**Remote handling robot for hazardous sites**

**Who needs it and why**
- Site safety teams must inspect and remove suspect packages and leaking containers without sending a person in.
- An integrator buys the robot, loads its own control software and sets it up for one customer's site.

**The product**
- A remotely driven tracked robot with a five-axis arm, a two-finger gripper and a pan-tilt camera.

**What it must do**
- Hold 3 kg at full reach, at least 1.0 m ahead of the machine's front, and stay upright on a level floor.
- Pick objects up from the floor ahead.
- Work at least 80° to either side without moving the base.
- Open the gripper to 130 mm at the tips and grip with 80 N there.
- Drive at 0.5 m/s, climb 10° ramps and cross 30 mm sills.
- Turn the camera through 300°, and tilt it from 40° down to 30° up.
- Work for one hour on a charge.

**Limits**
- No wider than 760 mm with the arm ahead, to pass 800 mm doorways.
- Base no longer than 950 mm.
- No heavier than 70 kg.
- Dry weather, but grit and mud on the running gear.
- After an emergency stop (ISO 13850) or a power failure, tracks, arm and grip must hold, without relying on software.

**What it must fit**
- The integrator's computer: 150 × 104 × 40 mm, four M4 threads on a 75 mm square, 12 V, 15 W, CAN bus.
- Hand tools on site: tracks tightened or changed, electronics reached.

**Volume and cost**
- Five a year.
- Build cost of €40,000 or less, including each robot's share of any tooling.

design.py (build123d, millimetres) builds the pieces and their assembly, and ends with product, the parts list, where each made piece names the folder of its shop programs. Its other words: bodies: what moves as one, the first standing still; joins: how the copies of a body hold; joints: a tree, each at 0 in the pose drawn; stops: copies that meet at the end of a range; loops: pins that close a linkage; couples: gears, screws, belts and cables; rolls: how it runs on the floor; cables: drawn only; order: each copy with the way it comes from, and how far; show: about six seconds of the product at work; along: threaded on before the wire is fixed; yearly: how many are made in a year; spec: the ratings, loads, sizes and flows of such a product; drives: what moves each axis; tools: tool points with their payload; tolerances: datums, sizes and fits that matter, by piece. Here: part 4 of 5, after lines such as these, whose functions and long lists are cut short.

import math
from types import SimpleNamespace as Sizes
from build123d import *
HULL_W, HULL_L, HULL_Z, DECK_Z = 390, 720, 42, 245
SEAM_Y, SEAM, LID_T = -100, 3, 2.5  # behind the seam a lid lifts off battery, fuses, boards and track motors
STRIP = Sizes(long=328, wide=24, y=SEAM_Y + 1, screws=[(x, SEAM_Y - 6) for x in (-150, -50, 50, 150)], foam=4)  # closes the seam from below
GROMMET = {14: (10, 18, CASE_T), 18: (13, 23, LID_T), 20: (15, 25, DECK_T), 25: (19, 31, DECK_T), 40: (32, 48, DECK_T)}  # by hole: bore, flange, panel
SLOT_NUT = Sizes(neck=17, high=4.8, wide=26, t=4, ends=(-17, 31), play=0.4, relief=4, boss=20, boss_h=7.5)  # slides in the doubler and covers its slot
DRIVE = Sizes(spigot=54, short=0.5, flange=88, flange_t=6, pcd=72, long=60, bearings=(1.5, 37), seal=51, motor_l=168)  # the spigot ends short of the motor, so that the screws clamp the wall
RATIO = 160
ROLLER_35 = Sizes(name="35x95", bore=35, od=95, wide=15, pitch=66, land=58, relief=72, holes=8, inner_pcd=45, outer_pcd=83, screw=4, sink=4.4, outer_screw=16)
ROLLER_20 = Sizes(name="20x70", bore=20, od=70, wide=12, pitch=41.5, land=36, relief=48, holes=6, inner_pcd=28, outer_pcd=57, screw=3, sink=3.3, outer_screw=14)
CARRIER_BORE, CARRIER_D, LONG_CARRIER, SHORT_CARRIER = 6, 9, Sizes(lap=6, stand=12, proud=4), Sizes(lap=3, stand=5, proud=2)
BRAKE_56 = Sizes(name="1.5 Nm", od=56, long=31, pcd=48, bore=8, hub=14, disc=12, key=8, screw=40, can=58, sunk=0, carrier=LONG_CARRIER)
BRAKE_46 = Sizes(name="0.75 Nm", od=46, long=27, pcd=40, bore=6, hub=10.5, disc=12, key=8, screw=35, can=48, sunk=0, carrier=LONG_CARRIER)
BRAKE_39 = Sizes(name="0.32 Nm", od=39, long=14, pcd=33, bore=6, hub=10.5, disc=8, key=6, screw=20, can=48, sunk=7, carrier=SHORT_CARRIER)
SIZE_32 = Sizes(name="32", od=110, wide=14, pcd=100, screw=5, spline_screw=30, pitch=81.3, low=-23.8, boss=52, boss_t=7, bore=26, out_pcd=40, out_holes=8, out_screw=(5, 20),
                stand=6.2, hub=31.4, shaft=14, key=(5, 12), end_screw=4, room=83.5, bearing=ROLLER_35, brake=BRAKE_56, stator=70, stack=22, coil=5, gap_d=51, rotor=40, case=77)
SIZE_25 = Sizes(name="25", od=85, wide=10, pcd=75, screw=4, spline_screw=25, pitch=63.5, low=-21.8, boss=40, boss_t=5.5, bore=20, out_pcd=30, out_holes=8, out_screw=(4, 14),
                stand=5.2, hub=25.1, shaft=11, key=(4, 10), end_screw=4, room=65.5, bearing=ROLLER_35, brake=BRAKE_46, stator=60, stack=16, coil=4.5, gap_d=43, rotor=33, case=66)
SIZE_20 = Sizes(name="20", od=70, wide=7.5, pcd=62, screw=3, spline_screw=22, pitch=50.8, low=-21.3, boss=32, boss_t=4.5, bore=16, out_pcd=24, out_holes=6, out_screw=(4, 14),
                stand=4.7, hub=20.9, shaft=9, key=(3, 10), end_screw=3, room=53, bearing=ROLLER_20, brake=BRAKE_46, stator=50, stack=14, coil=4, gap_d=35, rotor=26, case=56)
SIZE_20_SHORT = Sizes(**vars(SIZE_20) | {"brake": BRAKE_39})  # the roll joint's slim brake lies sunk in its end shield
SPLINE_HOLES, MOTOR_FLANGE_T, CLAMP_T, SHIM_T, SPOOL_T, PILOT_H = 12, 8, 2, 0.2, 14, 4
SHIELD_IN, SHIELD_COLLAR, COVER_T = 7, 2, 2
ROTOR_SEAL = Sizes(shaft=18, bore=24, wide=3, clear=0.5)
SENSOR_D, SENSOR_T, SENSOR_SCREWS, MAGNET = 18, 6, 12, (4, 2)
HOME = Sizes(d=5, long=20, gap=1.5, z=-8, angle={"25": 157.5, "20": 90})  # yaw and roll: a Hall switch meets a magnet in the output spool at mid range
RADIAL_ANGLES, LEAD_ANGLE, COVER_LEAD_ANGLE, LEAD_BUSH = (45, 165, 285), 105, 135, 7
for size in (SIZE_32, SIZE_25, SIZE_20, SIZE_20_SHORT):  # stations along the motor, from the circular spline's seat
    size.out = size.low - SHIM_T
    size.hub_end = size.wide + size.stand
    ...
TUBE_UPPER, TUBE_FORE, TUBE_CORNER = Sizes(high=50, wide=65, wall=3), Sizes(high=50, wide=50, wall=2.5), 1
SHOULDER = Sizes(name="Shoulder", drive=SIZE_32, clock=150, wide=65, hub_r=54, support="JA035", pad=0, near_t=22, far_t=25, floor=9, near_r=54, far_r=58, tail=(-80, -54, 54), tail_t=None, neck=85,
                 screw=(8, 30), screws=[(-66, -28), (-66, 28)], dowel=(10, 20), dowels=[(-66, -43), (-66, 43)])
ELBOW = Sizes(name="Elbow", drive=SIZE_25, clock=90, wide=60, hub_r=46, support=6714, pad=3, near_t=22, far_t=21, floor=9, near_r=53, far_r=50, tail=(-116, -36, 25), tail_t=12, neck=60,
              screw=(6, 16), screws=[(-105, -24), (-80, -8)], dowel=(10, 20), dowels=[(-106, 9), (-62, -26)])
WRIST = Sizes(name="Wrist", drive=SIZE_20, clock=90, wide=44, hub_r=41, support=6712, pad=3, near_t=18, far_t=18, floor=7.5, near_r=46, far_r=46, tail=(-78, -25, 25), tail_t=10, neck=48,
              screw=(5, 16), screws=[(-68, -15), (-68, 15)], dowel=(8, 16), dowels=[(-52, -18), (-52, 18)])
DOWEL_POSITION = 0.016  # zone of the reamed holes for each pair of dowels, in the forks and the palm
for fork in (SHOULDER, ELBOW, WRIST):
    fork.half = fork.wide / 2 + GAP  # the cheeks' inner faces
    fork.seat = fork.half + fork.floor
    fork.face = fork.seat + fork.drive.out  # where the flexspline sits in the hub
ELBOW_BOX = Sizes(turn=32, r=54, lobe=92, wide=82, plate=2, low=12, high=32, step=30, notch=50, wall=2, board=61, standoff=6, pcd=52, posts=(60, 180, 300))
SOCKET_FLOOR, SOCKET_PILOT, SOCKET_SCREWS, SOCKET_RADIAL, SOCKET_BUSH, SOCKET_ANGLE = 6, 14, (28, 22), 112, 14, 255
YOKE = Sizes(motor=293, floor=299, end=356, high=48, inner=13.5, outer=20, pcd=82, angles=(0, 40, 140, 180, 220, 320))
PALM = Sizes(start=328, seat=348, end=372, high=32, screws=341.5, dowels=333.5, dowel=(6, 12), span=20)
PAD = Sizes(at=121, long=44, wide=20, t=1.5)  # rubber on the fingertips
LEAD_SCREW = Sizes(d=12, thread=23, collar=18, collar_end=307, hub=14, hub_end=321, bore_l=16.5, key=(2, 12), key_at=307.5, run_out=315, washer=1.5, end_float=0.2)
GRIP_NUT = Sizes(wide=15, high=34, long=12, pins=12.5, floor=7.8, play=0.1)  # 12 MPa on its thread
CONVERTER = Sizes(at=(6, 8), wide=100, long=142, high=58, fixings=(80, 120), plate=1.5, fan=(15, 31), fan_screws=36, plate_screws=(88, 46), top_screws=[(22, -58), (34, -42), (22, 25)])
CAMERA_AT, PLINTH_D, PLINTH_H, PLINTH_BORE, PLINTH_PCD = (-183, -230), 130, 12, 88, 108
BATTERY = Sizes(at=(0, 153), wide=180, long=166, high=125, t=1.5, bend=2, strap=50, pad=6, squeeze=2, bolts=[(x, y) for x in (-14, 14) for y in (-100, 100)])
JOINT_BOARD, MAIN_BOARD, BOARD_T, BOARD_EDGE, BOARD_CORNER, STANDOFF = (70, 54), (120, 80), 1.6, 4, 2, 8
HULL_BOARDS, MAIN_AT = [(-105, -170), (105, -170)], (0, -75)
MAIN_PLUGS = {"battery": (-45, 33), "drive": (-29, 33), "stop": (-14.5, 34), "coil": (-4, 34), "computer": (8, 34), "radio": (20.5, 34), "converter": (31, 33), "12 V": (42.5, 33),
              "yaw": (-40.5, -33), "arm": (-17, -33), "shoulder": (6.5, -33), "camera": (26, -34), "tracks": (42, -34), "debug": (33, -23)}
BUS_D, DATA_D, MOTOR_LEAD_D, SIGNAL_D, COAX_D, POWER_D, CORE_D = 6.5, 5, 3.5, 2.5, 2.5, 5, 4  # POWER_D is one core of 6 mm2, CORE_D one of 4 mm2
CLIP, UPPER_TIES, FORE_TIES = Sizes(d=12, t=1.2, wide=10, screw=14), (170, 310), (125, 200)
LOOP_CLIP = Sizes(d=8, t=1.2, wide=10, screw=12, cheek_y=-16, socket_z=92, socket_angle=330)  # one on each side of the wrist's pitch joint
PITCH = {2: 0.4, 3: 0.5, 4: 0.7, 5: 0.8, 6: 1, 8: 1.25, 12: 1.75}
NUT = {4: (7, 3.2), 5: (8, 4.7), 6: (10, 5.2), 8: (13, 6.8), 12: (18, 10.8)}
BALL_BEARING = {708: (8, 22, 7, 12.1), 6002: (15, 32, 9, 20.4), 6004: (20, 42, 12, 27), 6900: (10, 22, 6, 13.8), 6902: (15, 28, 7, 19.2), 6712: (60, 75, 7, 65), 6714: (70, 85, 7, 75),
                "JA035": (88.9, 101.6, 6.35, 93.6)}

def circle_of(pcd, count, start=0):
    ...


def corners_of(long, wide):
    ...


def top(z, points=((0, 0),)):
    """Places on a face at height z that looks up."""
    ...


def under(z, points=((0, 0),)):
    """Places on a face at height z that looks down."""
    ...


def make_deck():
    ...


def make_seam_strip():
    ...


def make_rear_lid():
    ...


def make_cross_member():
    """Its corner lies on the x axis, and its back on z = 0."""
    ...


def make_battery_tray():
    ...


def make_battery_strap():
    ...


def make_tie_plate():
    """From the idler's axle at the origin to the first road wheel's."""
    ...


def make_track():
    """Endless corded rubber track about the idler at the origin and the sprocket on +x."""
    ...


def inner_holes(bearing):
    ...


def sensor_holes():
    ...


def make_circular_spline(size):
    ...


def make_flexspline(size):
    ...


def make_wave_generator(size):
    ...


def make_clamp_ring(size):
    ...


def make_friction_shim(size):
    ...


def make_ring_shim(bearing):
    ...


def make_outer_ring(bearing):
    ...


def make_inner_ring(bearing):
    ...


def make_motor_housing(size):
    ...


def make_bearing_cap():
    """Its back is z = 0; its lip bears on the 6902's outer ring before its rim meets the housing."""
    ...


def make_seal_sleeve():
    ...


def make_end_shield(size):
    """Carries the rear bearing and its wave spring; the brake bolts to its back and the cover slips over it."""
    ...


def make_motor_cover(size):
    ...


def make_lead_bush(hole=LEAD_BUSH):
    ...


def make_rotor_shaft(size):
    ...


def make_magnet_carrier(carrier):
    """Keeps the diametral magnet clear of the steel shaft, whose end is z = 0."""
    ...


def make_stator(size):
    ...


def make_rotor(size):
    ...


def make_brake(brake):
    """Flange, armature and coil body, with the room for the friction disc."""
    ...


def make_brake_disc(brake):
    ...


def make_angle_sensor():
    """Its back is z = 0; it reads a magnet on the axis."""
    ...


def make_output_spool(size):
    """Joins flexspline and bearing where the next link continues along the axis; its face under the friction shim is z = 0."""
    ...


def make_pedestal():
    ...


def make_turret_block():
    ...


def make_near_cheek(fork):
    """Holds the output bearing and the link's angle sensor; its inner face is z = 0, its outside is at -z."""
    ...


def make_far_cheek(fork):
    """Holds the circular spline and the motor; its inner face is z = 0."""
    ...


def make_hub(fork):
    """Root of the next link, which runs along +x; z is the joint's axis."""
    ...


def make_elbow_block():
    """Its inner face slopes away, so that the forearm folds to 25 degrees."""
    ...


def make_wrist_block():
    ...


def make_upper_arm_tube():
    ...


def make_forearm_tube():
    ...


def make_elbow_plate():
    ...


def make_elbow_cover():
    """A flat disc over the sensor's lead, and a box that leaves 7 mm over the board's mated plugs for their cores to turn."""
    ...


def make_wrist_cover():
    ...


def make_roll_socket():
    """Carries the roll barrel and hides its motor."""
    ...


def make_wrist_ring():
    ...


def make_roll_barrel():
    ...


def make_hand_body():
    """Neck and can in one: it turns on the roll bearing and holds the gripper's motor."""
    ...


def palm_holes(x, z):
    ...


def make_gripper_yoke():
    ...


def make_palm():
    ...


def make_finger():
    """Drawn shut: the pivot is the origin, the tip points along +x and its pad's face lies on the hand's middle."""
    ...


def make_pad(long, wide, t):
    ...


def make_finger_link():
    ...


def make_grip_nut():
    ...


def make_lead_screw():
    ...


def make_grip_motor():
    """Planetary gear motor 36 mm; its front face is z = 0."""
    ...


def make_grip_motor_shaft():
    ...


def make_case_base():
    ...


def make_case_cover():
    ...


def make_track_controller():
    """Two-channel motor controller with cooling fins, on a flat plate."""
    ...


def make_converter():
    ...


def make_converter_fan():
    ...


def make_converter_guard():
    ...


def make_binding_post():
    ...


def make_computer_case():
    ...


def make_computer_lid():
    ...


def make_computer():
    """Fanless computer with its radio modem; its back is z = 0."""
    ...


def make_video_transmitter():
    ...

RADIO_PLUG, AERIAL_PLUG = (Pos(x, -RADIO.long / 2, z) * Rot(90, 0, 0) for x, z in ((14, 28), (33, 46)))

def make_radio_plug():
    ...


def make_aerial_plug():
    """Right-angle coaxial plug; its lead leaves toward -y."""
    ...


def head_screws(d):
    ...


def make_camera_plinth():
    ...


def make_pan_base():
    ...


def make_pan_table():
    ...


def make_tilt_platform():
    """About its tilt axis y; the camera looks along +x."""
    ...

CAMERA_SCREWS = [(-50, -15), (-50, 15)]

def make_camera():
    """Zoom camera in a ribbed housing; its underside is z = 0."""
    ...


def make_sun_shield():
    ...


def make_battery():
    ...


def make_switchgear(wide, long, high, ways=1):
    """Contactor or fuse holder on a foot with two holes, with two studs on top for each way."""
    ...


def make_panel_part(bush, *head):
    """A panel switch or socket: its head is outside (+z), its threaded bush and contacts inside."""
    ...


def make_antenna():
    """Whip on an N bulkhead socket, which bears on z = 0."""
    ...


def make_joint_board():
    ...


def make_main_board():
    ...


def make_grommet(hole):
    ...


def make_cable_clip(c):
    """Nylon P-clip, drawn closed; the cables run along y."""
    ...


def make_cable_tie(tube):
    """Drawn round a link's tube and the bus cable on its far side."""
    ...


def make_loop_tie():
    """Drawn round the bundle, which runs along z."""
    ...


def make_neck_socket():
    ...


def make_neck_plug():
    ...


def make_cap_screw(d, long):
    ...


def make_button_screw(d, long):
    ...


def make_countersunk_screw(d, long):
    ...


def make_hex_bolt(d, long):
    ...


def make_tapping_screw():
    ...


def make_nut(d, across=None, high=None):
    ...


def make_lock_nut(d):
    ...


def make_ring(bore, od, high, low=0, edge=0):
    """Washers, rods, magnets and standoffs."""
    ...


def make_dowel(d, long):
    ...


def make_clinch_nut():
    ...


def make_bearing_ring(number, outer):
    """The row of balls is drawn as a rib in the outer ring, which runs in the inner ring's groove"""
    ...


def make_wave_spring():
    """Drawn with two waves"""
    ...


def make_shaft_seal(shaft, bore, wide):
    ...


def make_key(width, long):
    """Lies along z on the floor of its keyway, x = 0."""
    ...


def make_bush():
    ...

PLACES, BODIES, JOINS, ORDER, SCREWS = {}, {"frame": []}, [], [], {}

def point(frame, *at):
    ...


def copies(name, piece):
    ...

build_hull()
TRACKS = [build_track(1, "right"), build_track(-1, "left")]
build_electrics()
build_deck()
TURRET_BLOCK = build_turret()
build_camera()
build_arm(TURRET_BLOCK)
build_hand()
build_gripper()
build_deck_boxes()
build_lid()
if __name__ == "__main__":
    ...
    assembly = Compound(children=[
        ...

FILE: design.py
        *copies("Tie plate", make_tie_plate()),  # Tie plate
        *copies("Track", make_track()),  # Track
        *copies("Joint board", make_joint_board()),  # Joint board
        *copies("Main board", make_main_board()),  # Main board
        *copies("Contactor", make_switchgear(44, 40, 52)),  # Contactor
        *copies("Fuse holder", make_switchgear(26, 40, 26)),  # Fuse holder
        *copies("Fuse block", make_switchgear(46, 40, 26, ways=3)),  # Fuse block
        *copies("Battery tray", make_battery_tray()),  # Battery tray
        *copies("Battery", make_battery()),  # Battery
        *copies("Battery strap", make_battery_strap()),  # Battery strap
        *copies("Battery pad", make_pad(BATTERY.strap, 150, BATTERY.pad)),  # Battery pad
        *copies("Stop button", make_panel_part(22, (30, 0), (30, 12), (24, 12), (24, 20), (40, 20), (40, 28), (28, 33))),  # Stop button
        *copies("Start button", make_panel_part(22, (30, 0), (30, 12), (23, 12), (23, 18))),  # Start button
        *copies("Antenna", make_antenna()),  # Antenna
        *copies("Main switch", make_panel_part(22, (30, 0), (30, 12), (14, 12), (14, 26))),  # Main switch
        *copies("Charge socket", make_panel_part(16, (19, 0), (19, 2), (16, 2), (16, 8))),  # Charge socket
        *copies("Deck", make_deck()),  # Deck
        *copies("Seam strip", make_seam_strip()),  # Seam strip
        *copies("Seam foam", make_pad(HULL_W - 8, STRIP.foam, LID_T)),  # Seam foam
        *copies("Cross member", make_cross_member()),  # Cross member
        *copies("Pedestal", make_pedestal()),  # Pedestal
        *copies("Roller bearing 35x95 outer ring", make_outer_ring(ROLLER_35)),  # Roller bearing 35x95 outer ring
        *copies("Roller bearing 35x95 inner ring", make_inner_ring(ROLLER_35)),  # Roller bearing 35x95 inner ring
        *copies("Output spool 25", make_output_spool(SIZE_25)),  # Output spool 25
        *copies("Ring shim 35x95", make_ring_shim(ROLLER_35)),  # Ring shim 35x95
        *copies("Home magnet", make_ring(0, *MAGNET, edge=0.2)),  # Home magnet
        *copies("Home switch", make_ring(0, HOME.d, HOME.long, edge=0.3)),  # Home switch
        *copies("Friction shim 25", make_friction_shim(SIZE_25)),  # Friction shim 25
        *copies("Flexspline 25", make_flexspline(SIZE_25)),  # Flexspline 25
        *copies("Clamp ring 25", make_clamp_ring(SIZE_25)),  # Clamp ring 25
        *copies("Circular spline 25", make_circular_spline(SIZE_25)),  # Circular spline 25
        *copies("Motor housing 25", make_motor_housing(SIZE_25)),  # Motor housing 25
        *copies("Lead bush", make_lead_bush()),  # Lead bush
        *copies("Bearing 6902 outer ring", make_bearing_ring(6902, True)),  # Bearing 6902 outer ring
        *copies("Bearing 6902 inner ring", make_bearing_ring(6902, False)),  # Bearing 6902 inner ring
        *copies("Bearing cap", make_bearing_cap()),  # Bearing cap
        *copies("Seal sleeve", make_seal_sleeve()),  # Seal sleeve
        *copies("Shaft seal 18x24", make_shaft_seal(ROTOR_SEAL.shaft, ROTOR_SEAL.bore, ROTOR_SEAL.wide)),  # Shaft seal 18x24
        *copies("Stator 25", make_stator(SIZE_25)),  # Stator 25
        *copies("Rotor shaft 25", make_rotor_shaft(SIZE_25)),  # Rotor shaft 25
        *copies("Rotor 25", make_rotor(SIZE_25)),  # Rotor 25
        *copies("Bearing 6900 outer ring", make_bearing_ring(6900, True)),  # Bearing 6900 outer ring
        *copies("Bearing 6900 inner ring", make_bearing_ring(6900, False)),  # Bearing 6900 inner ring
        *copies("Wave spring", make_wave_spring()),  # Wave spring
        *copies("End shield 25", make_end_shield(SIZE_25)),  # End shield 25
        *copies("Brake 0.75 Nm", make_brake(BRAKE_46)),  # Brake 0.75 Nm
        *copies("Brake disc 0.75 Nm", make_brake_disc(BRAKE_46)),  # Brake disc 0.75 Nm
        *copies("Magnet carrier", make_magnet_carrier(LONG_CARRIER)),  # Magnet carrier
        *copies("Sensor magnet", make_ring(0, *MAGNET, edge=0.2)),  # Sensor magnet
        *copies("Motor cover 25", make_motor_cover(SIZE_25)),  # Motor cover 25
        *copies("Angle sensor", make_angle_sensor()),  # Angle sensor
        *copies("Wave generator 25", make_wave_generator(SIZE_25)),  # Wave generator 25
        *copies("Grommet 25x19", make_grommet(25)),  # Grommet 25x19
        *copies("Grommet 40x32", make_grommet(40)),  # Grommet 40x32
        *copies("Turret block", make_turret_block()),  # Turret block
        *copies("Cable clip", make_cable_clip(CLIP)),  # Cable clip
        *copies("Loop clip", make_cable_clip(LOOP_CLIP)),  # Loop clip
        *copies("Loop tie", make_loop_tie()),  # Loop tie
        *copies("Camera plinth", make_camera_plinth()),  # Camera plinth
        *copies("Pan base", make_pan_base()),  # Pan base
        *copies("Pan table", make_pan_table()),  # Pan table
        *copies("Tilt platform", make_tilt_platform()),  # Tilt platform
        *copies("Camera", make_camera()),  # Camera
        *copies("Sun shield", make_sun_shield()),  # Sun shield
        *copies("Shoulder near cheek", make_near_cheek(SHOULDER)),  # Shoulder near cheek
        *copies("Shoulder hub", make_hub(SHOULDER)),  # Shoulder hub
        *copies("Bearing JA035 outer ring", make_bearing_ring("JA035", True)),  # Bearing JA035 outer ring
        *copies("Bearing JA035 inner ring", make_bearing_ring("JA035", False)),  # Bearing JA035 inner ring
        *copies("Friction shim 32", make_friction_shim(SIZE_32)),  # Friction shim 32
        *copies("Flexspline 32", make_flexspline(SIZE_32)),  # Flexspline 32
        *copies("Clamp ring 32", make_clamp_ring(SIZE_32)),  # Clamp ring 32
        *copies("Shoulder far cheek", make_far_cheek(SHOULDER)),  # Shoulder far cheek
        *copies("Circular spline 32", make_circular_spline(SIZE_32)),  # Circular spline 32
        *copies("Motor housing 32", make_motor_housing(SIZE_32)),  # Motor housing 32
        *copies("Stator 32", make_stator(SIZE_32)),  # Stator 32
        *copies("Rotor shaft 32", make_rotor_shaft(SIZE_32)),  # Rotor shaft 32
        *copies("Rotor 32", make_rotor(SIZE_32)),  # Rotor 32
        *copies("End shield 32", make_end_shield(SIZE_32)),  # End shield 32
        *copies("Brake 1.5 Nm", make_brake(BRAKE_56)),  # Brake 1.5 Nm
        *copies("Brake disc 1.5 Nm", make_brake_disc(BRAKE_56)),  # Brake disc 1.5 Nm
        *copies("Motor cover 32", make_motor_cover(SIZE_32)),  # Motor cover 32
        *copies("Wave generator 32", make_wave_generator(SIZE_32)),  # Wave generator 32
        *copies("Upper arm tube", make_upper_arm_tube()),  # Upper arm tube
        *copies("Elbow block", make_elbow_block()),  # Elbow block
        *copies("Elbow near cheek", make_near_cheek(ELBOW)),  # Elbow near cheek
        *copies("Elbow hub", make_hub(ELBOW)),  # Elbow hub
        *copies("Bearing 6714 outer ring", make_bearing_ring(6714, True)),  # Bearing 6714 outer ring
        *copies("Bearing 6714 inner ring", make_bearing_ring(6714, False)),  # Bearing 6714 inner ring
        *copies("Elbow far cheek", make_far_cheek(ELBOW)),  # Elbow far cheek
        *copies("Elbow plate", make_elbow_plate()),  # Elbow plate
        *copies("Elbow cover", make_elbow_cover()),  # Elbow cover
        *copies("Wrist block", make_wrist_block()),  # Wrist block
        *copies("Forearm tube", make_forearm_tube()),  # Forearm tube
        *copies("Wrist near cheek", make_near_cheek(WRIST)),  # Wrist near cheek
        *copies("Roller bearing 20x70 outer ring", make_outer_ring(ROLLER_20)),  # Roller bearing 20x70 outer ring
        *copies("Roller bearing 20x70 inner ring", make_inner_ring(ROLLER_20)),  # Roller bearing 20x70 inner ring
        *copies("Wrist hub", make_hub(WRIST)),  # Wrist hub
        *copies("Bearing 6712 outer ring", make_bearing_ring(6712, True)),  # Bearing 6712 outer ring
        *copies("Bearing 6712 inner ring", make_bearing_ring(6712, False)),  # Bearing 6712 inner ring
        *copies("Friction shim 20", make_friction_shim(SIZE_20)),  # Friction shim 20
        *copies("Flexspline 20", make_flexspline(SIZE_20)),  # Flexspline 20
        *copies("Clamp ring 20", make_clamp_ring(SIZE_20)),  # Clamp ring 20
        *copies("Wrist far cheek", make_far_cheek(WRIST)),  # Wrist far cheek
        *copies("Circular spline 20", make_circular_spline(SIZE_20)),  # Circular spline 20
        *copies("Motor housing 20", make_motor_housing(SIZE_20)),  # Motor housing 20
        *copies("Stator 20", make_stator(SIZE_20)),  # Stator 20
        *copies("Rotor shaft 20", make_rotor_shaft(SIZE_20)),  # Rotor shaft 20
        *copies("Rotor 20", make_rotor(SIZE_20)),  # Rotor 20
        *copies("End shield 20", make_end_shield(SIZE_20)),  # End shield 20
        *copies("Motor cover 20", make_motor_cover(SIZE_20)),  # Motor cover 20
        *copies("Wave generator 20", make_wave_generator(SIZE_20)),  # Wave generator 20
        *copies("Wrist cover", make_wrist_cover()),  # Wrist cover
        *copies("Upper arm tie", make_cable_tie(TUBE_UPPER)),  # Upper arm tie
        *copies("Forearm tie", make_cable_tie(TUBE_FORE)),  # Forearm tie
        *copies("Roll socket", make_roll_socket()),  # Roll socket
        *copies("Socket bush", make_lead_bush(SOCKET_BUSH)),  # Socket bush
        *copies("Roll barrel", make_roll_barrel()),  # Roll barrel
        *copies("Output spool 20", make_output_spool(SIZE_20)),  # Output spool 20
        *copies("Ring shim 20x70", make_ring_shim(ROLLER_20)),  # Ring shim 20x70
        *copies("Stator 20 fast", make_stator(SIZE_20_SHORT)),  # Stator 20 fast
        *copies("Rotor 20 fast", make_rotor(SIZE_20_SHORT)),  # Rotor 20 fast
        *copies("Rotor shaft 20 short", make_rotor_shaft(SIZE_20_SHORT)),  # Rotor shaft 20 short
        *copies("End shield 20 short", make_end_shield(SIZE_20_SHORT)),  # End shield 20 short
        *copies("Brake 0.32 Nm", make_brake(BRAKE_39)),  # Brake 0.32 Nm
        *copies("Brake disc 0.32 Nm", make_brake_disc(BRAKE_39)),  # Brake disc 0.32 Nm
        *copies("Magnet carrier short", make_magnet_carrier(SHORT_CARRIER)),  # Magnet carrier short
        *copies("Motor cover 20 short", make_motor_cover(SIZE_20_SHORT)),  # Motor cover 20 short
        *copies("Shaft seal 50x72", make_shaft_seal(50, 72, 8)),  # Shaft seal 50x72
        *copies("Wrist ring", make_wrist_ring()),  # Wrist ring
        *copies("Hand body", make_hand_body()),  # Hand body
        *copies("Neck socket", make_neck_socket()),  # Neck socket
        *copies("Neck plug", make_neck_plug()),  # Neck plug
        *copies("Gripper yoke", make_gripper_yoke()),  # Gripper yoke
        *copies("Pivot bush", make_bush()),  # Pivot bush
        *copies("Grip motor", make_grip_motor()),  # Grip motor
        *copies("Grip motor shaft", make_grip_motor_shaft()),  # Grip motor shaft
        *copies("Lead screw", make_lead_screw()),  # Lead screw
        *copies("Grip nut", make_grip_nut()),  # Grip nut
        *copies("Finger link", make_finger_link()),  # Finger link
        *copies("Thrust bearing 708 outer ring", make_bearing_ring(708, True)),  # Thrust bearing 708 outer ring
        *copies("Thrust bearing 708 inner ring", make_bearing_ring(708, False)),  # Thrust bearing 708 inner ring
        *copies("Palm", make_palm()),  # Palm
        *copies("Finger", make_finger()),  # Finger
        *copies("Finger pad", make_pad(PAD.long, PAD.wide, PAD.t)),  # Finger pad
        *copies("Case base", make_case_base()),  # Case base
        *copies("Track controller", make_track_controller()),  # Track controller
        *copies("Case cover", make_case_cover()),  # Case cover
        *copies("Grommet 14x10", make_grommet(14)),  # Grommet 14x10
        *copies("Converter", make_converter()),  # Converter
        *copies("Converter fan", make_converter_fan()),  # Converter fan
        *copies("Converter guard", make_converter_guard()),  # Converter guard
        *copies("Red post", make_binding_post()),  # Red post
        *copies("Black post", make_binding_post()),  # Black post
        *copies("Rear lid", make_rear_lid()),  # Rear lid
        *copies("Grommet 18x13", make_grommet(18)),  # Grommet 18x13
        *copies("Grommet 20x15", make_grommet(20)),  # Grommet 20x15
        *copies("Video transmitter", make_video_transmitter()),  # Video transmitter
        *copies("Video plug", make_radio_plug()),  # Video plug
        *copies("Aerial plug", make_aerial_plug()),  # Aerial plug
        *copies("Computer case", make_computer_case()),  # Computer case
        *copies("Computer", make_computer()),  # Computer
        *copies("Computer lid", make_computer_lid()),  # Computer lid
        *copies("Bolt M8x20", make_hex_bolt(8, 20)),  # Bolt M8x20
        *copies("Bolt M8x70", make_hex_bolt(8, 70)),  # Bolt M8x70
        *copies("Bright bolt M8x20", make_hex_bolt(8, 20)),  # Bright bolt M8x20
        *copies("Bright button screw M6x16", make_button_screw(6, 16)),  # Bright button screw M6x16
        *copies("Bright button screw M8x30", make_button_screw(8, 30)),  # Bright button screw M8x30
        *copies("Bright cap screw M4x8", make_cap_screw(4, 8)),  # Bright cap screw M4x8
        *copies("Bright cap screw M4x10", make_cap_screw(4, 10)),  # Bright cap screw M4x10
        *copies("Bright washer 8x24", make_ring(8.4, 24, 2)),  # Bright washer 8x24
        *copies("Button screw M3x6", make_button_screw(3, 6)),  # Button screw M3x6
        *copies("Button screw M3x8", make_button_screw(3, 8)),  # Button screw M3x8
        *copies("Button screw M4x6", make_button_screw(4, 6)),  # Button screw M4x6
        *copies("Button screw M4x8", make_button_screw(4, 8)),  # Button screw M4x8
        *copies("Button screw M4x10", make_button_screw(4, 10)),  # Button screw M4x10
        *copies("Button screw M4x30", make_button_screw(4, 30)),  # Button screw M4x30
        *copies("Button screw M5x10", make_button_screw(5, 10)),  # Button screw M5x10
        *copies("Button screw M5x12", make_button_screw(5, 12)),  # Button screw M5x12
        *copies("Button screw M5x16", make_button_screw(5, 16)),  # Button screw M5x16
        *copies("Button screw M6x20", make_button_screw(6, 20)),  # Button screw M6x20
        *copies("Cap screw M2x6", make_cap_screw(2, 6)),  # Cap screw M2x6
        *copies("Cap screw M2x8", make_cap_screw(2, 8)),  # Cap screw M2x8
        *copies("Cap screw M2x10", make_cap_screw(2, 10)),  # Cap screw M2x10
        *copies("Cap screw M3x6", make_cap_screw(3, 6)),  # Cap screw M3x6
        *copies("Cap screw M3x8", make_cap_screw(3, 8)),  # Cap screw M3x8
        *copies("Cap screw M3x10", make_cap_screw(3, 10)),  # Cap screw M3x10
        *copies("Cap screw M3x12", make_cap_screw(3, 12)),  # Cap screw M3x12
        *copies("Cap screw M3x14", make_cap_screw(3, 14)),  # Cap screw M3x14
        *copies("Cap screw M3x16", make_cap_screw(3, 16)),  # Cap screw M3x16
        *copies("Cap screw M3x20", make_cap_screw(3, 20)),  # Cap screw M3x20
        *copies("Cap screw M3x22", make_cap_screw(3, 22)),  # Cap screw M3x22
        *copies("Cap screw M3x30", make_cap_screw(3, 30)),  # Cap screw M3x30
        *copies("Cap screw M3x35", make_cap_screw(3, 35)),  # Cap screw M3x35
        *copies("Cap screw M3x40", make_cap_screw(3, 40)),  # Cap screw M3x40
        *copies("Cap screw M4x8", make_cap_screw(4, 8)),  # Cap screw M4x8
        *copies("Cap screw M4x10", make_cap_screw(4, 10)),  # Cap screw M4x10
        *copies("Cap screw M4x12", make_cap_screw(4, 12)),  # Cap screw M4x12
        *copies("Cap screw M4x14", make_cap_screw(4, 14)),  # Cap screw M4x14
        *copies("Cap screw M4x16", make_cap_screw(4, 16)),  # Cap screw M4x16
        *copies("Cap screw M4x25", make_cap_screw(4, 25)),  # Cap screw M4x25
        *copies("Cap screw M4x30", make_cap_screw(4, 30)),  # Cap screw M4x30
        *copies("Cap screw M5x16", make_cap_screw(5, 16)),  # Cap screw M5x16
        *copies("Cap screw M5x20", make_cap_screw(5, 20)),  # Cap screw M5x20
        *copies("Cap screw M5x30", make_cap_screw(5, 30)),  # Cap screw M5x30
        *copies("Cap screw M6x16", make_cap_screw(6, 16)),  # Cap screw M6x16
        *copies("Cap screw M6x25", make_cap_screw(6, 25)),  # Cap screw M6x25
        *copies("Cap screw M6x35", make_cap_screw(6, 35)),  # Cap screw M6x35
        *copies("Cap screw M6x55", make_cap_screw(6, 55)),  # Cap screw M6x55
        *copies("Cap screw M8x30", make_cap_screw(8, 30)),  # Cap screw M8x30
        *copies("Clinch nut M5", make_clinch_nut()),  # Clinch nut M5
        *copies("Countersunk screw M3x8", make_countersunk_screw(3, 8)),  # Countersunk screw M3x8
        *copies("Countersunk screw M3x16", make_countersunk_screw(3, 16)),  # Countersunk screw M3x16
        *copies("Countersunk screw M5x12", make_countersunk_screw(5, 12)),  # Countersunk screw M5x12
        *copies("Countersunk screw M5x16", make_countersunk_screw(5, 16)),  # Countersunk screw M5x16
        *copies("Dowel 5x14", make_dowel(5, 14)),  # Dowel 5x14
        *copies("Dowel 5x22", make_dowel(5, 22)),  # Dowel 5x22
        *copies("Dowel 6x12", make_dowel(*PALM.dowel)),  # Dowel 6x12
        *copies("Dowel 8x16", make_dowel(8, 16)),  # Dowel 8x16
        *copies("Dowel 8x20", make_dowel(8, 20)),  # Dowel 8x20
        *copies("Dowel 8x40", make_dowel(8, 40)),  # Dowel 8x40
        *copies("Dowel 10x20", make_dowel(10, 20)),  # Dowel 10x20
        *copies("Key 2x6", make_key(2, 6)),  # Key 2x6
        *copies("Key 2x8", make_key(2, 8)),  # Key 2x8
        *copies("Key 2x12", make_key(2, 12)),  # Key 2x12
        *copies("Key 3x10", make_key(3, 10)),  # Key 3x10
        *copies("Key 4x10", make_key(4, 10)),  # Key 4x10
        *copies("Key 5x12", make_key(5, 12)),  # Key 5x12
        *copies("Key 5x20", make_key(5, 20)),  # Key 5x20
        *copies("Key 6x32", make_key(6, 32)),  # Key 6x32
        *copies("Lock nut M4", make_lock_nut(4)),  # Lock nut M4
        *copies("Lock nut M5", make_lock_nut(5)),  # Lock nut M5
        *copies("Lock nut M6", make_lock_nut(6)),  # Lock nut M6
        *copies("Lock nut M8", make_lock_nut(8)),  # Lock nut M8
        *copies("Lock nut M12", make_lock_nut(12)),  # Lock nut M12
        *copies("Nut M8", make_nut(8)),  # Nut M8
        *copies("Panel nut M16", make_nut(16, 19, 3)),  # Panel nut M16
        *copies("Panel nut M22", make_nut(22, 27, 4)),  # Panel nut M22
        *copies("Standoff M3x6", make_ring(3, 4.2, ELBOW_BOX.standoff)),  # Standoff M3x6
        *copies("Standoff M3x8", make_ring(3, 4.2, STANDOFF)),  # Standoff M3x8
        *copies("Stud M4x15", make_ring(0, 4, 15, edge=0.4)),  # Stud M4x15
        *copies("Tapping screw", make_tapping_screw()),  # Tapping screw
        *copies("Thrust washer", make_ring(8.2, LEAD_SCREW.collar, LEAD_SCREW.washer)),  # Thrust washer
        *copies("Tie rod", make_ring(0, 4, 0, low=-250, edge=0.4)),  # Tie rod
        *copies("Washer 3x12", make_ring(3.2, 12, 1)),  # Washer 3x12
        *copies("Washer 4x16", make_ring(4.3, 16, 1)),  # Washer 4x16
        *copies("Washer 4x20", make_ring(4.3, 20, 1.5)),  # Washer 4x20
        *copies("Washer 8x24", make_ring(8.4, 24, 2)),  # Washer 8x24
        *copies("Washer M4", make_ring(4.3, 9, 0.8)),  # Washer M4
        *copies("Washer M6", make_ring(6.4, 12, 1.6)),  # Washer M6
        *copies("Washer M12", make_ring(13, 24, 2.5)),  # Washer M12
    ])


# ================================================================ Product
AL, AL_HARD, AL_SHEET, AL_DRAWN, STEEL = "aluminium 6061-T6", "aluminium 7075-T6", "aluminium 5052-H32", "aluminium 6063-T6", "steel C45"
BLACK, ANODISED, GREY, BRIGHT, DARK_STEEL = "#17171a paint", "#17171a anodised", "#55565a paint", "aluminium", "blackened steel"


def made(material, finish, *names):
    return {name: {"folder": name.lower().replace(" ", "_"), "material": material, "finish": finish} for name in names}


def bought(sold_as, finish, *names, **more):
    return {name: {"bought": sold_as, "finish": finish, **more} for name in names}


def threads(places, d, depth):
    return [{"male": False, "d": d, "pitch": PITCH[d], "from": point(at), "to": point(at, 0, 0, -depth)} for at in places]


def panel_thread(male, d, high, low):
    return [{"male": male, "d": d, "pitch": 1, "from": [0, 0, high], "to": [0, 0, low]}]


def sized(*names):
    return [f"{name} {size.name}" for name in names for size in (SIZE_32, SIZE_25, SIZE_20)]


PIECES = {
    **made(AL_SHEET, BLACK, "Hull tub", "Front wall", "Rear wall", "Rear lid", "Case base", "Case cover"),
    **made(AL_SHEET, ANODISED, "Computer lid", "Elbow plate"),
    **made(AL_SHEET, BRIGHT, "Battery tray", "Battery strap", "Seam strip"),
    **made(AL_DRAWN, ANODISED, "Upper arm tube", "Forearm tube", "Computer case"),
    **made(AL_DRAWN, BRIGHT, "Cross member", "Wheel rib"),
    **made(AL, BLACK, "Deck"),
    **made(AL, ANODISED, "Sprocket disc", "Idler hub", "Sprocket hub", "Drive housing", "Tension lug", "Pedestal", "Turret block", "Elbow block", "Wrist block", "Axle sleeve",
           *[f"{fork.name} {part}" for fork in (SHOULDER, ELBOW, WRIST) for part in ("near cheek", "far cheek", "hub")],
           *sized("Motor housing", "End shield"), "End shield 20 short", "Motor cover 25", "Roll socket", "Roll barrel", "Hand body", "Gripper yoke", "Palm", "Finger"),
    **made(AL, GREY, "Tie plate"),
    **made(AL, BRIGHT, "Side doubler", "Bearing spacer", "Bearing cap", "Drive sleeve", "Wrist ring", "Motor cover 32", "Motor cover 20", "Motor cover 20 short", "Magnet carrier", "Magnet carrier short"),
    **made(AL_HARD, ANODISED, "Stub axle"),
    **made(AL_HARD, BRIGHT, "Output spool 25", "Output spool 20"),
    **made(STEEL, "steel", "Drive shaft", "Lead screw", "Seal sleeve", *sized("Rotor shaft"), "Rotor shaft 20 short"),
    **made(STEEL, DARK_STEEL, "Slot nut", "End washer", *sized("Clamp ring")),
    **made("phosphor bronze", "bronze", "Grip nut", "Finger link"),
    **made("acetal (POM)", "#3c3c3e plastic", "Roller"),
    **made("acetal (POM)", "#1c1c1e plastic", "Wheel half", "Camera plinth"),
    **made("PETG", "#2c2c30 plastic", "Elbow cover"),
    **made("PETG", "#17171a plastic", "Wrist cover"),
    **made("FR4", "#14502a plastic", "Joint board", "Main board"),

    **bought("corded rubber track 120 wide, 58 pitches of 31.7", "#262624 rubber", "Track", material="rubber NR", grams=2550),
    **bought("planetary gear motor 24 V 200 W, 50 to 1, 25 N m, hollow output, with encoder and brake", "#2a2a2c paint", "Track motor", grams=2900, threads=threads(top(0, circle_of(DRIVE.pcd, 4, 45)), 6, 16)),
    **bought("planetary gear motor 24 V 200 W, 50 to 1, 25 N m, hollow output, with encoder and brake", "steel", "Track motor output", grams=140),
    **bought("planetary gear motor 36 mm, 24 V 25 W, 80 rpm, 3 N m", "steel", "Grip motor", grams=370, threads=threads(top(0, circle_of(28, 4, 45)), 3, 7)),
    **bought("planetary gear motor 36 mm, 24 V 25 W, 80 rpm, 3 N m", "steel", "Grip motor shaft", grams=10),
    **bought("magnetic angle sensor 18 mm, absolute 14 bit, 3.3 V supply and signals", "black plastic", "Angle sensor", grams=4, threads=threads(under(0, sensor_holes()), 2, 5)),
    **bought("diametrally magnetised neodymium disc 4 x 2, for angle sensors", "steel", "Sensor magnet", grams=0.2),
    **bought("MAGNET 4x2", "steel", "Home magnet"),
    **bought("Hall switch 5 x 20, 3.3 V, open collector", "black plastic", "Home switch", grams=2),
    **bought("bearing preload wave spring 16 x 22, free 3, 30 N at 1.5", DARK_STEEL, "Wave spring", material="spring steel", flexible=True),
    **bought("angular contact ball bearing 708 A, 8 x 22 x 7", "steel", "Thrust bearing 708 outer ring", "Thrust bearing 708 inner ring", material="steel"),
    **bought("sealed thin-section ball bearing JA035CP0, 88.9 x 101.6 x 6.35, with a close clearance of 0.013 to 0.038", "steel", "Bearing JA035 outer ring", "Bearing JA035 inner ring", material="steel"),
    **bought("aluminium round spacer M6 x 16, plain, outside 10", BRIGHT, "Wheel spacer", material=AL),
    **bought("sintered bronze thrust washer 8 x 18 x 1.5", "bronze", "Thrust washer", material="sintered bronze"),
    **bought("flanged sintered bronze bush 8 x 12 x 8", "bronze", "Pivot bush", material="sintered bronze"),
    **bought("bore circlip DIN 472 32 x 1.2, groove 33.7 x 1.3", DARK_STEEL, "Circlip 32", material="spring steel", flexible=True),
    **bought("bore circlip DIN 472 42 x 1.75, groove 44.5 x 1.85", DARK_STEEL, "Circlip 42", material="spring steel", flexible=True),
    **bought("shaft seal 18 x 24 x 3, NBR, one lip without spring, for grease", "black rubber", "Shaft seal 18x24", material="rubber NBR"),
    **bought("shaft seal 30 x 47 x 7, NBR", "black rubber", "Shaft seal 30x47", material="rubber NBR"),
    **bought("shaft seal 50 x 72 x 8, NBR", "black rubber", "Shaft seal 50x72", material="rubber NBR"),
    **bought("nylon P-clip 12 mm, 10 wide, M4, black", "black plastic", "Cable clip", material="PA6", flexible=True),
    **bought("nylon P-clip 8 mm, 10 wide, M4, black", "black plastic", "Loop clip", material="PA6", flexible=True),
    **bought("cable tie 2.5 x 100, nylon, 80 N", "black plastic", "Loop tie", material="PA6", flexible=True),
    **bought("cable tie 3.6 x 300, nylon, 180 N", "black plastic", "Upper arm tie", "Forearm tie", material="PA6", flexible=True),
    **bought(PLUG_NAME := "keyed two-way plug and socket, 5 A, with a round foot", "#2e8b74 plastic", "Neck socket", material="PA6"),
    **bought(PLUG_NAME, "#dcd8cc plastic", "Neck plug", material="PA6"),
    **bought("cable bush 7 x 5.6, nylon", "black plastic", "Lead bush", material="PA6"),
    **bought("cable bush 14 x 12.6, nylon", "black plastic", "Socket bush", material="PA6"),
    **bought("self-adhesive rubber pad 44 x 20 x 1.5", "black rubber", "Finger pad", material="rubber NBR"),
    **bought("self-adhesive foam strip 4 x 2.5, EPDM, closed cell", "black rubber", "Seam foam", material="EPDM foam"),
    **bought("self-adhesive foam pad 50 x 150 x 6, EPDM", "black rubber", "Battery pad", material="EPDM foam"),

    **bought("lithium iron phosphate battery 24 V 20 Ah, with protection board and thermistor", "#203a78 plastic", "Battery", grams=5000),
    **bought("contactor 24 V coil, 50 A", "black plastic", "Contactor", grams=180),
    **bought("fuse holder with 40 A fuse", "black plastic", "Fuse holder", grams=50),
    **bought("three-way blade fuse block with fuses of 10, 25 and 10 A", "black plastic", "Fuse block", grams=70),
    **bought("latching emergency stop button 22 mm, normally closed", "#c0281e plastic", "Stop button", grams=55, threads=panel_thread(True, 22, 0, -14)),
    **bought("push button 22 mm, normally open", "#1c7a4a plastic", "Start button", grams=30, threads=panel_thread(True, 22, 0, -14)),
    **bought("whip antenna 2.4 and 5.8 GHz, 180 long, on an N bulkhead socket", "black rubber", "Antenna", grams=45, threads=panel_thread(True, 16, 0, -14)),
    **bought("right-angle coaxial plug, 50 ohm, screwed", "chrome", "Aerial plug", grams=10, threads=panel_thread(True, 8, 0, -5)),
    **bought("rotary main switch 22 mm, 24 V 50 A", "black plastic", "Main switch", grams=70, threads=panel_thread(True, 22, 0, -14)),
    **bought("keyed charging socket GX16, 10 A", "chrome", "Charge socket", grams=15, threads=panel_thread(True, 16, 0, -14)),
    **bought("panel nut M22 x 1", "black plastic", "Panel nut M22", grams=3, threads=panel_thread(False, 22, 4, 0)),
    **bought("panel nut M16 x 1", "chrome", "Panel nut M16", grams=2, threads=panel_thread(False, 16, 3, 0)),
    **bought("two-channel motor controller 24 V, 2 x 30 A, with CAN, a safe torque off input and two low-side brake outputs", BRIGHT, "Track controller", grams=350),
    **bought("fanless computer 12 V 15 W with radio modem and CAN", "#2a2a2c paint", "Computer", grams=650, threads=threads(top(0, corners_of(75, 75)), 4, 8)),
    **bought(CONVERTER_NAME := "converter 24 V to 12 V, 150 W, with fan and binding posts", "#a9abb0 paint", "Converter", grams=600, threads=threads(under(0, corners_of(*CONVERTER.fixings)), 4, 8)),
    **bought(CONVERTER_NAME, "black plastic", "Converter fan", "Black post", grams=10),
    **bought(CONVERTER_NAME, "#a9abb0 paint", "Converter guard", grams=5),
    **bought(CONVERTER_NAME, "#c0283c plastic", "Red post", grams=10),
    **bought(RADIO_NAME := "video transmitter 12 V 10 W, with its plug", "#5c626c paint", "Video transmitter", grams=600,
             threads=[{"male": False, "d": 8, "pitch": 1, "from": point(AERIAL_PLUG), "to": point(AERIAL_PLUG, 0, 0, -6)}]),
    **bought(RADIO_NAME, "#2f55a4 plastic", "Video plug", grams=20),
    **bought(HEAD_NAME := "pan-tilt head 12 V 6 W with worm gear motors", "#dcdcd8 plastic", "Pan base", grams=620, threads=threads(head_screws(PLINTH_BORE), 4, 11)),
    **bought(HEAD_NAME, "#dcdcd8 plastic", "Pan table", grams=330),
    **bought(HEAD_NAME, "#dcdcd8 plastic", "Tilt platform", grams=80),
    **bought(CAMERA_NAME := "zoom camera 12 V 4 W in a housing with sun shield", "#232326 paint", "Camera", grams=380, threads=threads(under(0, CAMERA_SCREWS), 4, 8)),
    **bought(CAMERA_NAME, GREY, "Sun shield", grams=40),

    **{name: {"bought": code, "finish": "zinc steel" if name.startswith("Bright") else DARK_STEEL} for name, code in SCREWS.items()},
    **{f"Lock nut M{d}": {"bought": f"ISO10511 M{d}"} for d in NUT},
    **{name: {"bought": f"ISO7089 {name[7:]}"} for name in PLACES if name.startswith("Washer M")},
    **{name: {"bought": f"ISO2338 {name[6:]}"} for name in PLACES if name.startswith("Dowel")},
    **{name: {"bought": f"STANDOFF {name[9:]}"} for name in PLACES if name.startswith("Standoff")},
    **{name: {"bought": f"BEARING {name[8:12]}"} for name in PLACES if name.startswith("Bearing 60")},  # sealed, 2RS
    **{name: {"bought": f"parallel key DIN 6885 A {name[4]} x {name[4]} x {name[6:]}", "finish": "steel", "material": "steel"} for name in PLACES if name.startswith("Key")},
    **{name: {"bought": f"large washer {name.split()[-1]}", "finish": "zinc steel" if name.startswith("Bright") else DARK_STEEL, "material": "steel"} for name in PLACES if "asher" in name and "x" in name},
    "Nut M8": {"bought": "ISO4032 M8"},
    "Clinch nut M5": {"bought": "CLINCH M5"},
    "Stud M4x15": {"bought": "STUD M4x15"},
    "Tie rod": {"bought": "ROD M4x250"},
    "Tapping screw": {"bought": "TAPPING 2.9x9.5"},
}
PIECES["Lead screw"]["threads"] = [{"male": True, "d": LEAD_SCREW.d, "pitch": PITCH[LEAD_SCREW.d], "from": [0, 0, PALM.seat], "to": [0, 0, PALM.seat - LEAD_SCREW.thread]}]
PIECES["Grip nut"]["threads"] = threads(top(GRIP_NUT.long / 2), LEAD_SCREW.d, GRIP_NUT.long)
PIECES["Slot nut"]["threads"] = threads(top(SLOT_NUT.high - SLOT_NUT.relief), 12, SLOT_NUT.high - SLOT_NUT.relief + SLOT_NUT.t + SLOT_NUT.boss_h)

for number, clearance in ((6900, " C3"), (6902, " C3"), (6712, ""), (6714, "")):
    sold_as = "sealed ball bearing {}-2RS{}, {} x {} x {}".format(number, clearance, *BALL_BEARING[number])
    PIECES |= bought(sold_as, "steel", f"Bearing {number} outer ring", f"Bearing {number} inner ring", material="steel")
for hole, (bore, _, t) in GROMMET.items():
    PIECES |= bought(f"push-in rubber grommet {hole} x {bore}, for a {t} mm panel", "black rubber", f"Grommet {hole}x{bore}", material="rubber")
for size, torque, reducer in ((SIZE_32, "178 N m, high-torque type", (445, 178, 267)), (SIZE_25, "67 N m", (210, 84, 126)), (SIZE_20, "40 N m, output drilled 6 x 4.5", (130, 56, 84))):
    PIECES |= bought(f"diamond-coated friction shim {size.bore} x {size.boss} x {SHIM_T}", "steel", f"Friction shim {size.name}", material="steel")
    for part, grams in zip(("Circular spline", "Flexspline", "Wave generator"), reducer):
        PIECES |= bought(f"strain wave reducer, cup component set {size.name}, {RATIO} to 1, {torque}", "steel", f"{part} {size.name}", grams=grams)
for size, winding, motor, rings in ((SIZE_32, "", "1.5 N m at 3 A", (315, 133)), (SIZE_25, "", "0.75 N m at 2.2 A", (180, 76)), (SIZE_20, "", "0.42 N m at 3 A", (114, 49)),
                                    (SIZE_20_SHORT, " fast", "0.42 N m at 4 A", (114, 49))):  # the roll joint's motor runs twice as fast as the pitch joint's, and has fewer turns
    for part, finish, grams in zip(("Stator", "Rotor"), ("copper", "steel"), rings):
        PIECES |= bought(f"frameless torque motor {size.stator} x {size.stack}, bore {size.rotor}, 24 V, {motor}", finish, f"{part} {size.name}{winding}", grams=grams)
for roller, (outer, inner) in ((ROLLER_35, (371, 249)), (ROLLER_20, (205, 85))):
    sold_as = f"crossed roller bearing {roller.bore} x {roller.od} x {roller.wide}, bolted, sealed"
    PIECES |= bought(f"diamond-coated friction shim {roller.bore} x {roller.land} x {SHIM_T}", "steel", f"Ring shim {roller.name}", material="steel")
    PIECES |= bought(sold_as, "steel", f"Roller bearing {roller.name} outer ring", grams=outer)
    PIECES |= bought(sold_as, "steel", f"Roller bearing {roller.name} inner ring", grams=inner, threads=threads(top(roller.wide, inner_holes(roller)), roller.screw, roller.wide))
for brake, weights in ((BRAKE_56, (305, 25)), (BRAKE_46, (177, 13)), (BRAKE_39, (75, 7))):
    for part, grams in zip(("Brake", "Brake disc"), weights):
        PIECES |= bought(f"spring-applied holding brake {brake.name[:-1]} m, 24 V, bore {brake.bore}", DARK_STEEL, f"{part} {brake.name}", grams=grams)

DOWEL_HOLES = {"Gripper yoke": palm_holes((YOKE.inner + YOKE.outer) / 2, PALM.dowels), "Palm": palm_holes(YOKE.inner - PALM.dowel[1] / 4, PALM.dowels)}
for fork, block in ((SHOULDER, "Turret block"), (ELBOW, "Elbow block"), (WRIST, "Wrist block")):
    DOWEL_HOLES |= {block: top(0, fork.dowels), f"{fork.name} near cheek": top(-fork.dowel[1] / 4, fork.dowels), f"{fork.name} far cheek": top(fork.dowel[1] / 4, fork.dowels)}
TOLERANCES = {name: {"features": [{"at": point(hole), "position": DOWEL_POSITION} for hole in holes]} for name, holes in DOWEL_HOLES.items()}

# ---------------------------------------------------------------- Harness
# Battery 24 V 20 Ah, through the 40 A fuse and the main switch to the contactor's input stud.
#   The charge socket joins between fuse and switch, through 10 A of the fuse block.
# Logic rail, 24 V 7.5 A, from that stud through 10 A of the fuse block: main board and converter, and through 2 A the coils of contactor and stop relay and the joint boards' processors and sensors.
#   Both coils lie in series with both stop buttons; after a stop only the start button closes them again. The main board also drops them on the operator's radio stop, when the link is lost, or at 32 V.
# Release rail, 24 V 5 A, from the drive rail through both contacts of the stop relay. It is the only feed of all seven brakes (3.3 A), and it enables each joint board's bridge and the track controller.
#   A stop opens it, so the bridges let go and the brakes close without any processor, even while back-driven motors keep the drive rail alive.
# Drive rail, 24 V 40 A, from the contactor's output stud; a stop opens it. A 5 A diode on the main board then returns braking energy to the battery (3 A down a slope of 12 degrees).
#   Track controller (2 x 30 A, set to 18 A): two cores of 4 mm2 to each track motor, and a cable of its own for brake and encoder. Its cable from the main board brings CAN, and the release rail for its safe torque off input and both brakes.
#   Main board, through 25 A of the fuse block and an XT60 plug; three branches of the joint bus: 7.5 A to the yaw board, 7.5 A to the shoulder board,
#   and 15 A up the arm to the elbow, pitch, roll and gripper boards (9.5 A at their rated torques, 14.5 A with all at peak).
#   The bus has twelve cores on Micro-Fit plugs of 5 A a contact: three for each pole of the drive rail, and two each for the logic rail, the release rail and CAN.
#   CAN ends in 120 ohm on the main board and on the gripper's board, the only joint board whose solder jumper is bridged (ISO 11898-2).
#   Each joint board (three half bridges, 5 A peak on a VH plug of 10 A, with current sensing; brake output 0.5 A; 3.3 V for the sensors): leads to its motor, brake, rotor sensor and link sensor.
#   Yaw and roll have a home switch on the link port: their boards count rotor turns, also during a stop, and check the count each time the switch passes. The gripper's board drives two leads and feels the stall.
# 12 V rail, from the converter (which runs its own fan) through the main board, with a fuse of 2 A each: computer, video transmitter, and pan-tilt head with its camera.
# Computer and video transmitter each have a coaxial lead to an antenna. All leads to the lid hang in a loop beside the battery, so that it lifts 400 and lies on a track while they are unplugged.
# A cable with several cores is drawn as one, without the keyed plug or ring terminal at each end
CABLES = []
RED, WHITE, DARK, ASH = "#c2203c rubber", "#dcdae2 rubber", "black rubber", "#8a8884 rubber"


def run(body, frame, *points):
    return [(body, Vector(point(frame, *at))) for at in points]


def hull(*points):
    return run("frame", Pos(), *points)


def cable(d, finish, stations):
    """Each station heads the way that the cable runs through it."""
    chords = [b[1] - a[1] for a, b in zip(stations, stations[1:])]
    ways = [chords[0], *(u / u.length**2 + v / v.length**2 for u, v in zip(chords, chords[1:])), chords[-1]]
    CABLES.append({"d": d, "finish": finish, "through": [[body, [round(v, 2) for v in at], [round(v, 3) for v in way.normalized()]] for (body, at), way in zip(stations, ways)]})


def from_plug(body, board, at, rise=14):
    return run(body, board, (*at, BOARD_T + 2), (*at, BOARD_T + rise))


def from_main(name, aside=0):
    return from_plug("frame", Pos(*MAIN_AT, HULL_Z + STANDOFF) * Pos(aside, 0), MAIN_PLUGS[name], 25)


def motor_leads(body, seat, size):
    """The first stations of a joint's leads, from the winding, the sensor and the brake out through their holes."""
    z, hole = size.cover_end - COVER_T - 4, size.brake.can / 2 + 1
    side = seat * Rot(0, 0, COVER_LEAD_ANGLE)
    return {"motor": run(body, seat * Rot(0, 0, LEAD_ANGLE), *[(size.case / 2 + r, 0, size.shield - 3.5) for r in (-6, 6)]),
            "rotor": run(body, side, (SENSOR_D / 2 - 1, 1.3, z), (hole + 1, 1.3, z), (hole + 7, 1.3, z)),
            "brake": run(body, side, (SENSOR_D / 2 + 2, -1.3, size.brake_z + size.brake.long - 0.5), (hole - 3, -1.3, z), (hole + 6, -1.3, z))}


def link_lead(body, fixed, fork):
    return run(body, fixed, (0, 0, -fork.half - fork.drive.bearing.wide), (0, 0, -fork.half - fork.near_t - 1))


LEAD_D = {"motor": MOTOR_LEAD_D, "rotor": SIGNAL_D, "brake": SIGNAL_D, "link": SIGNAL_D}
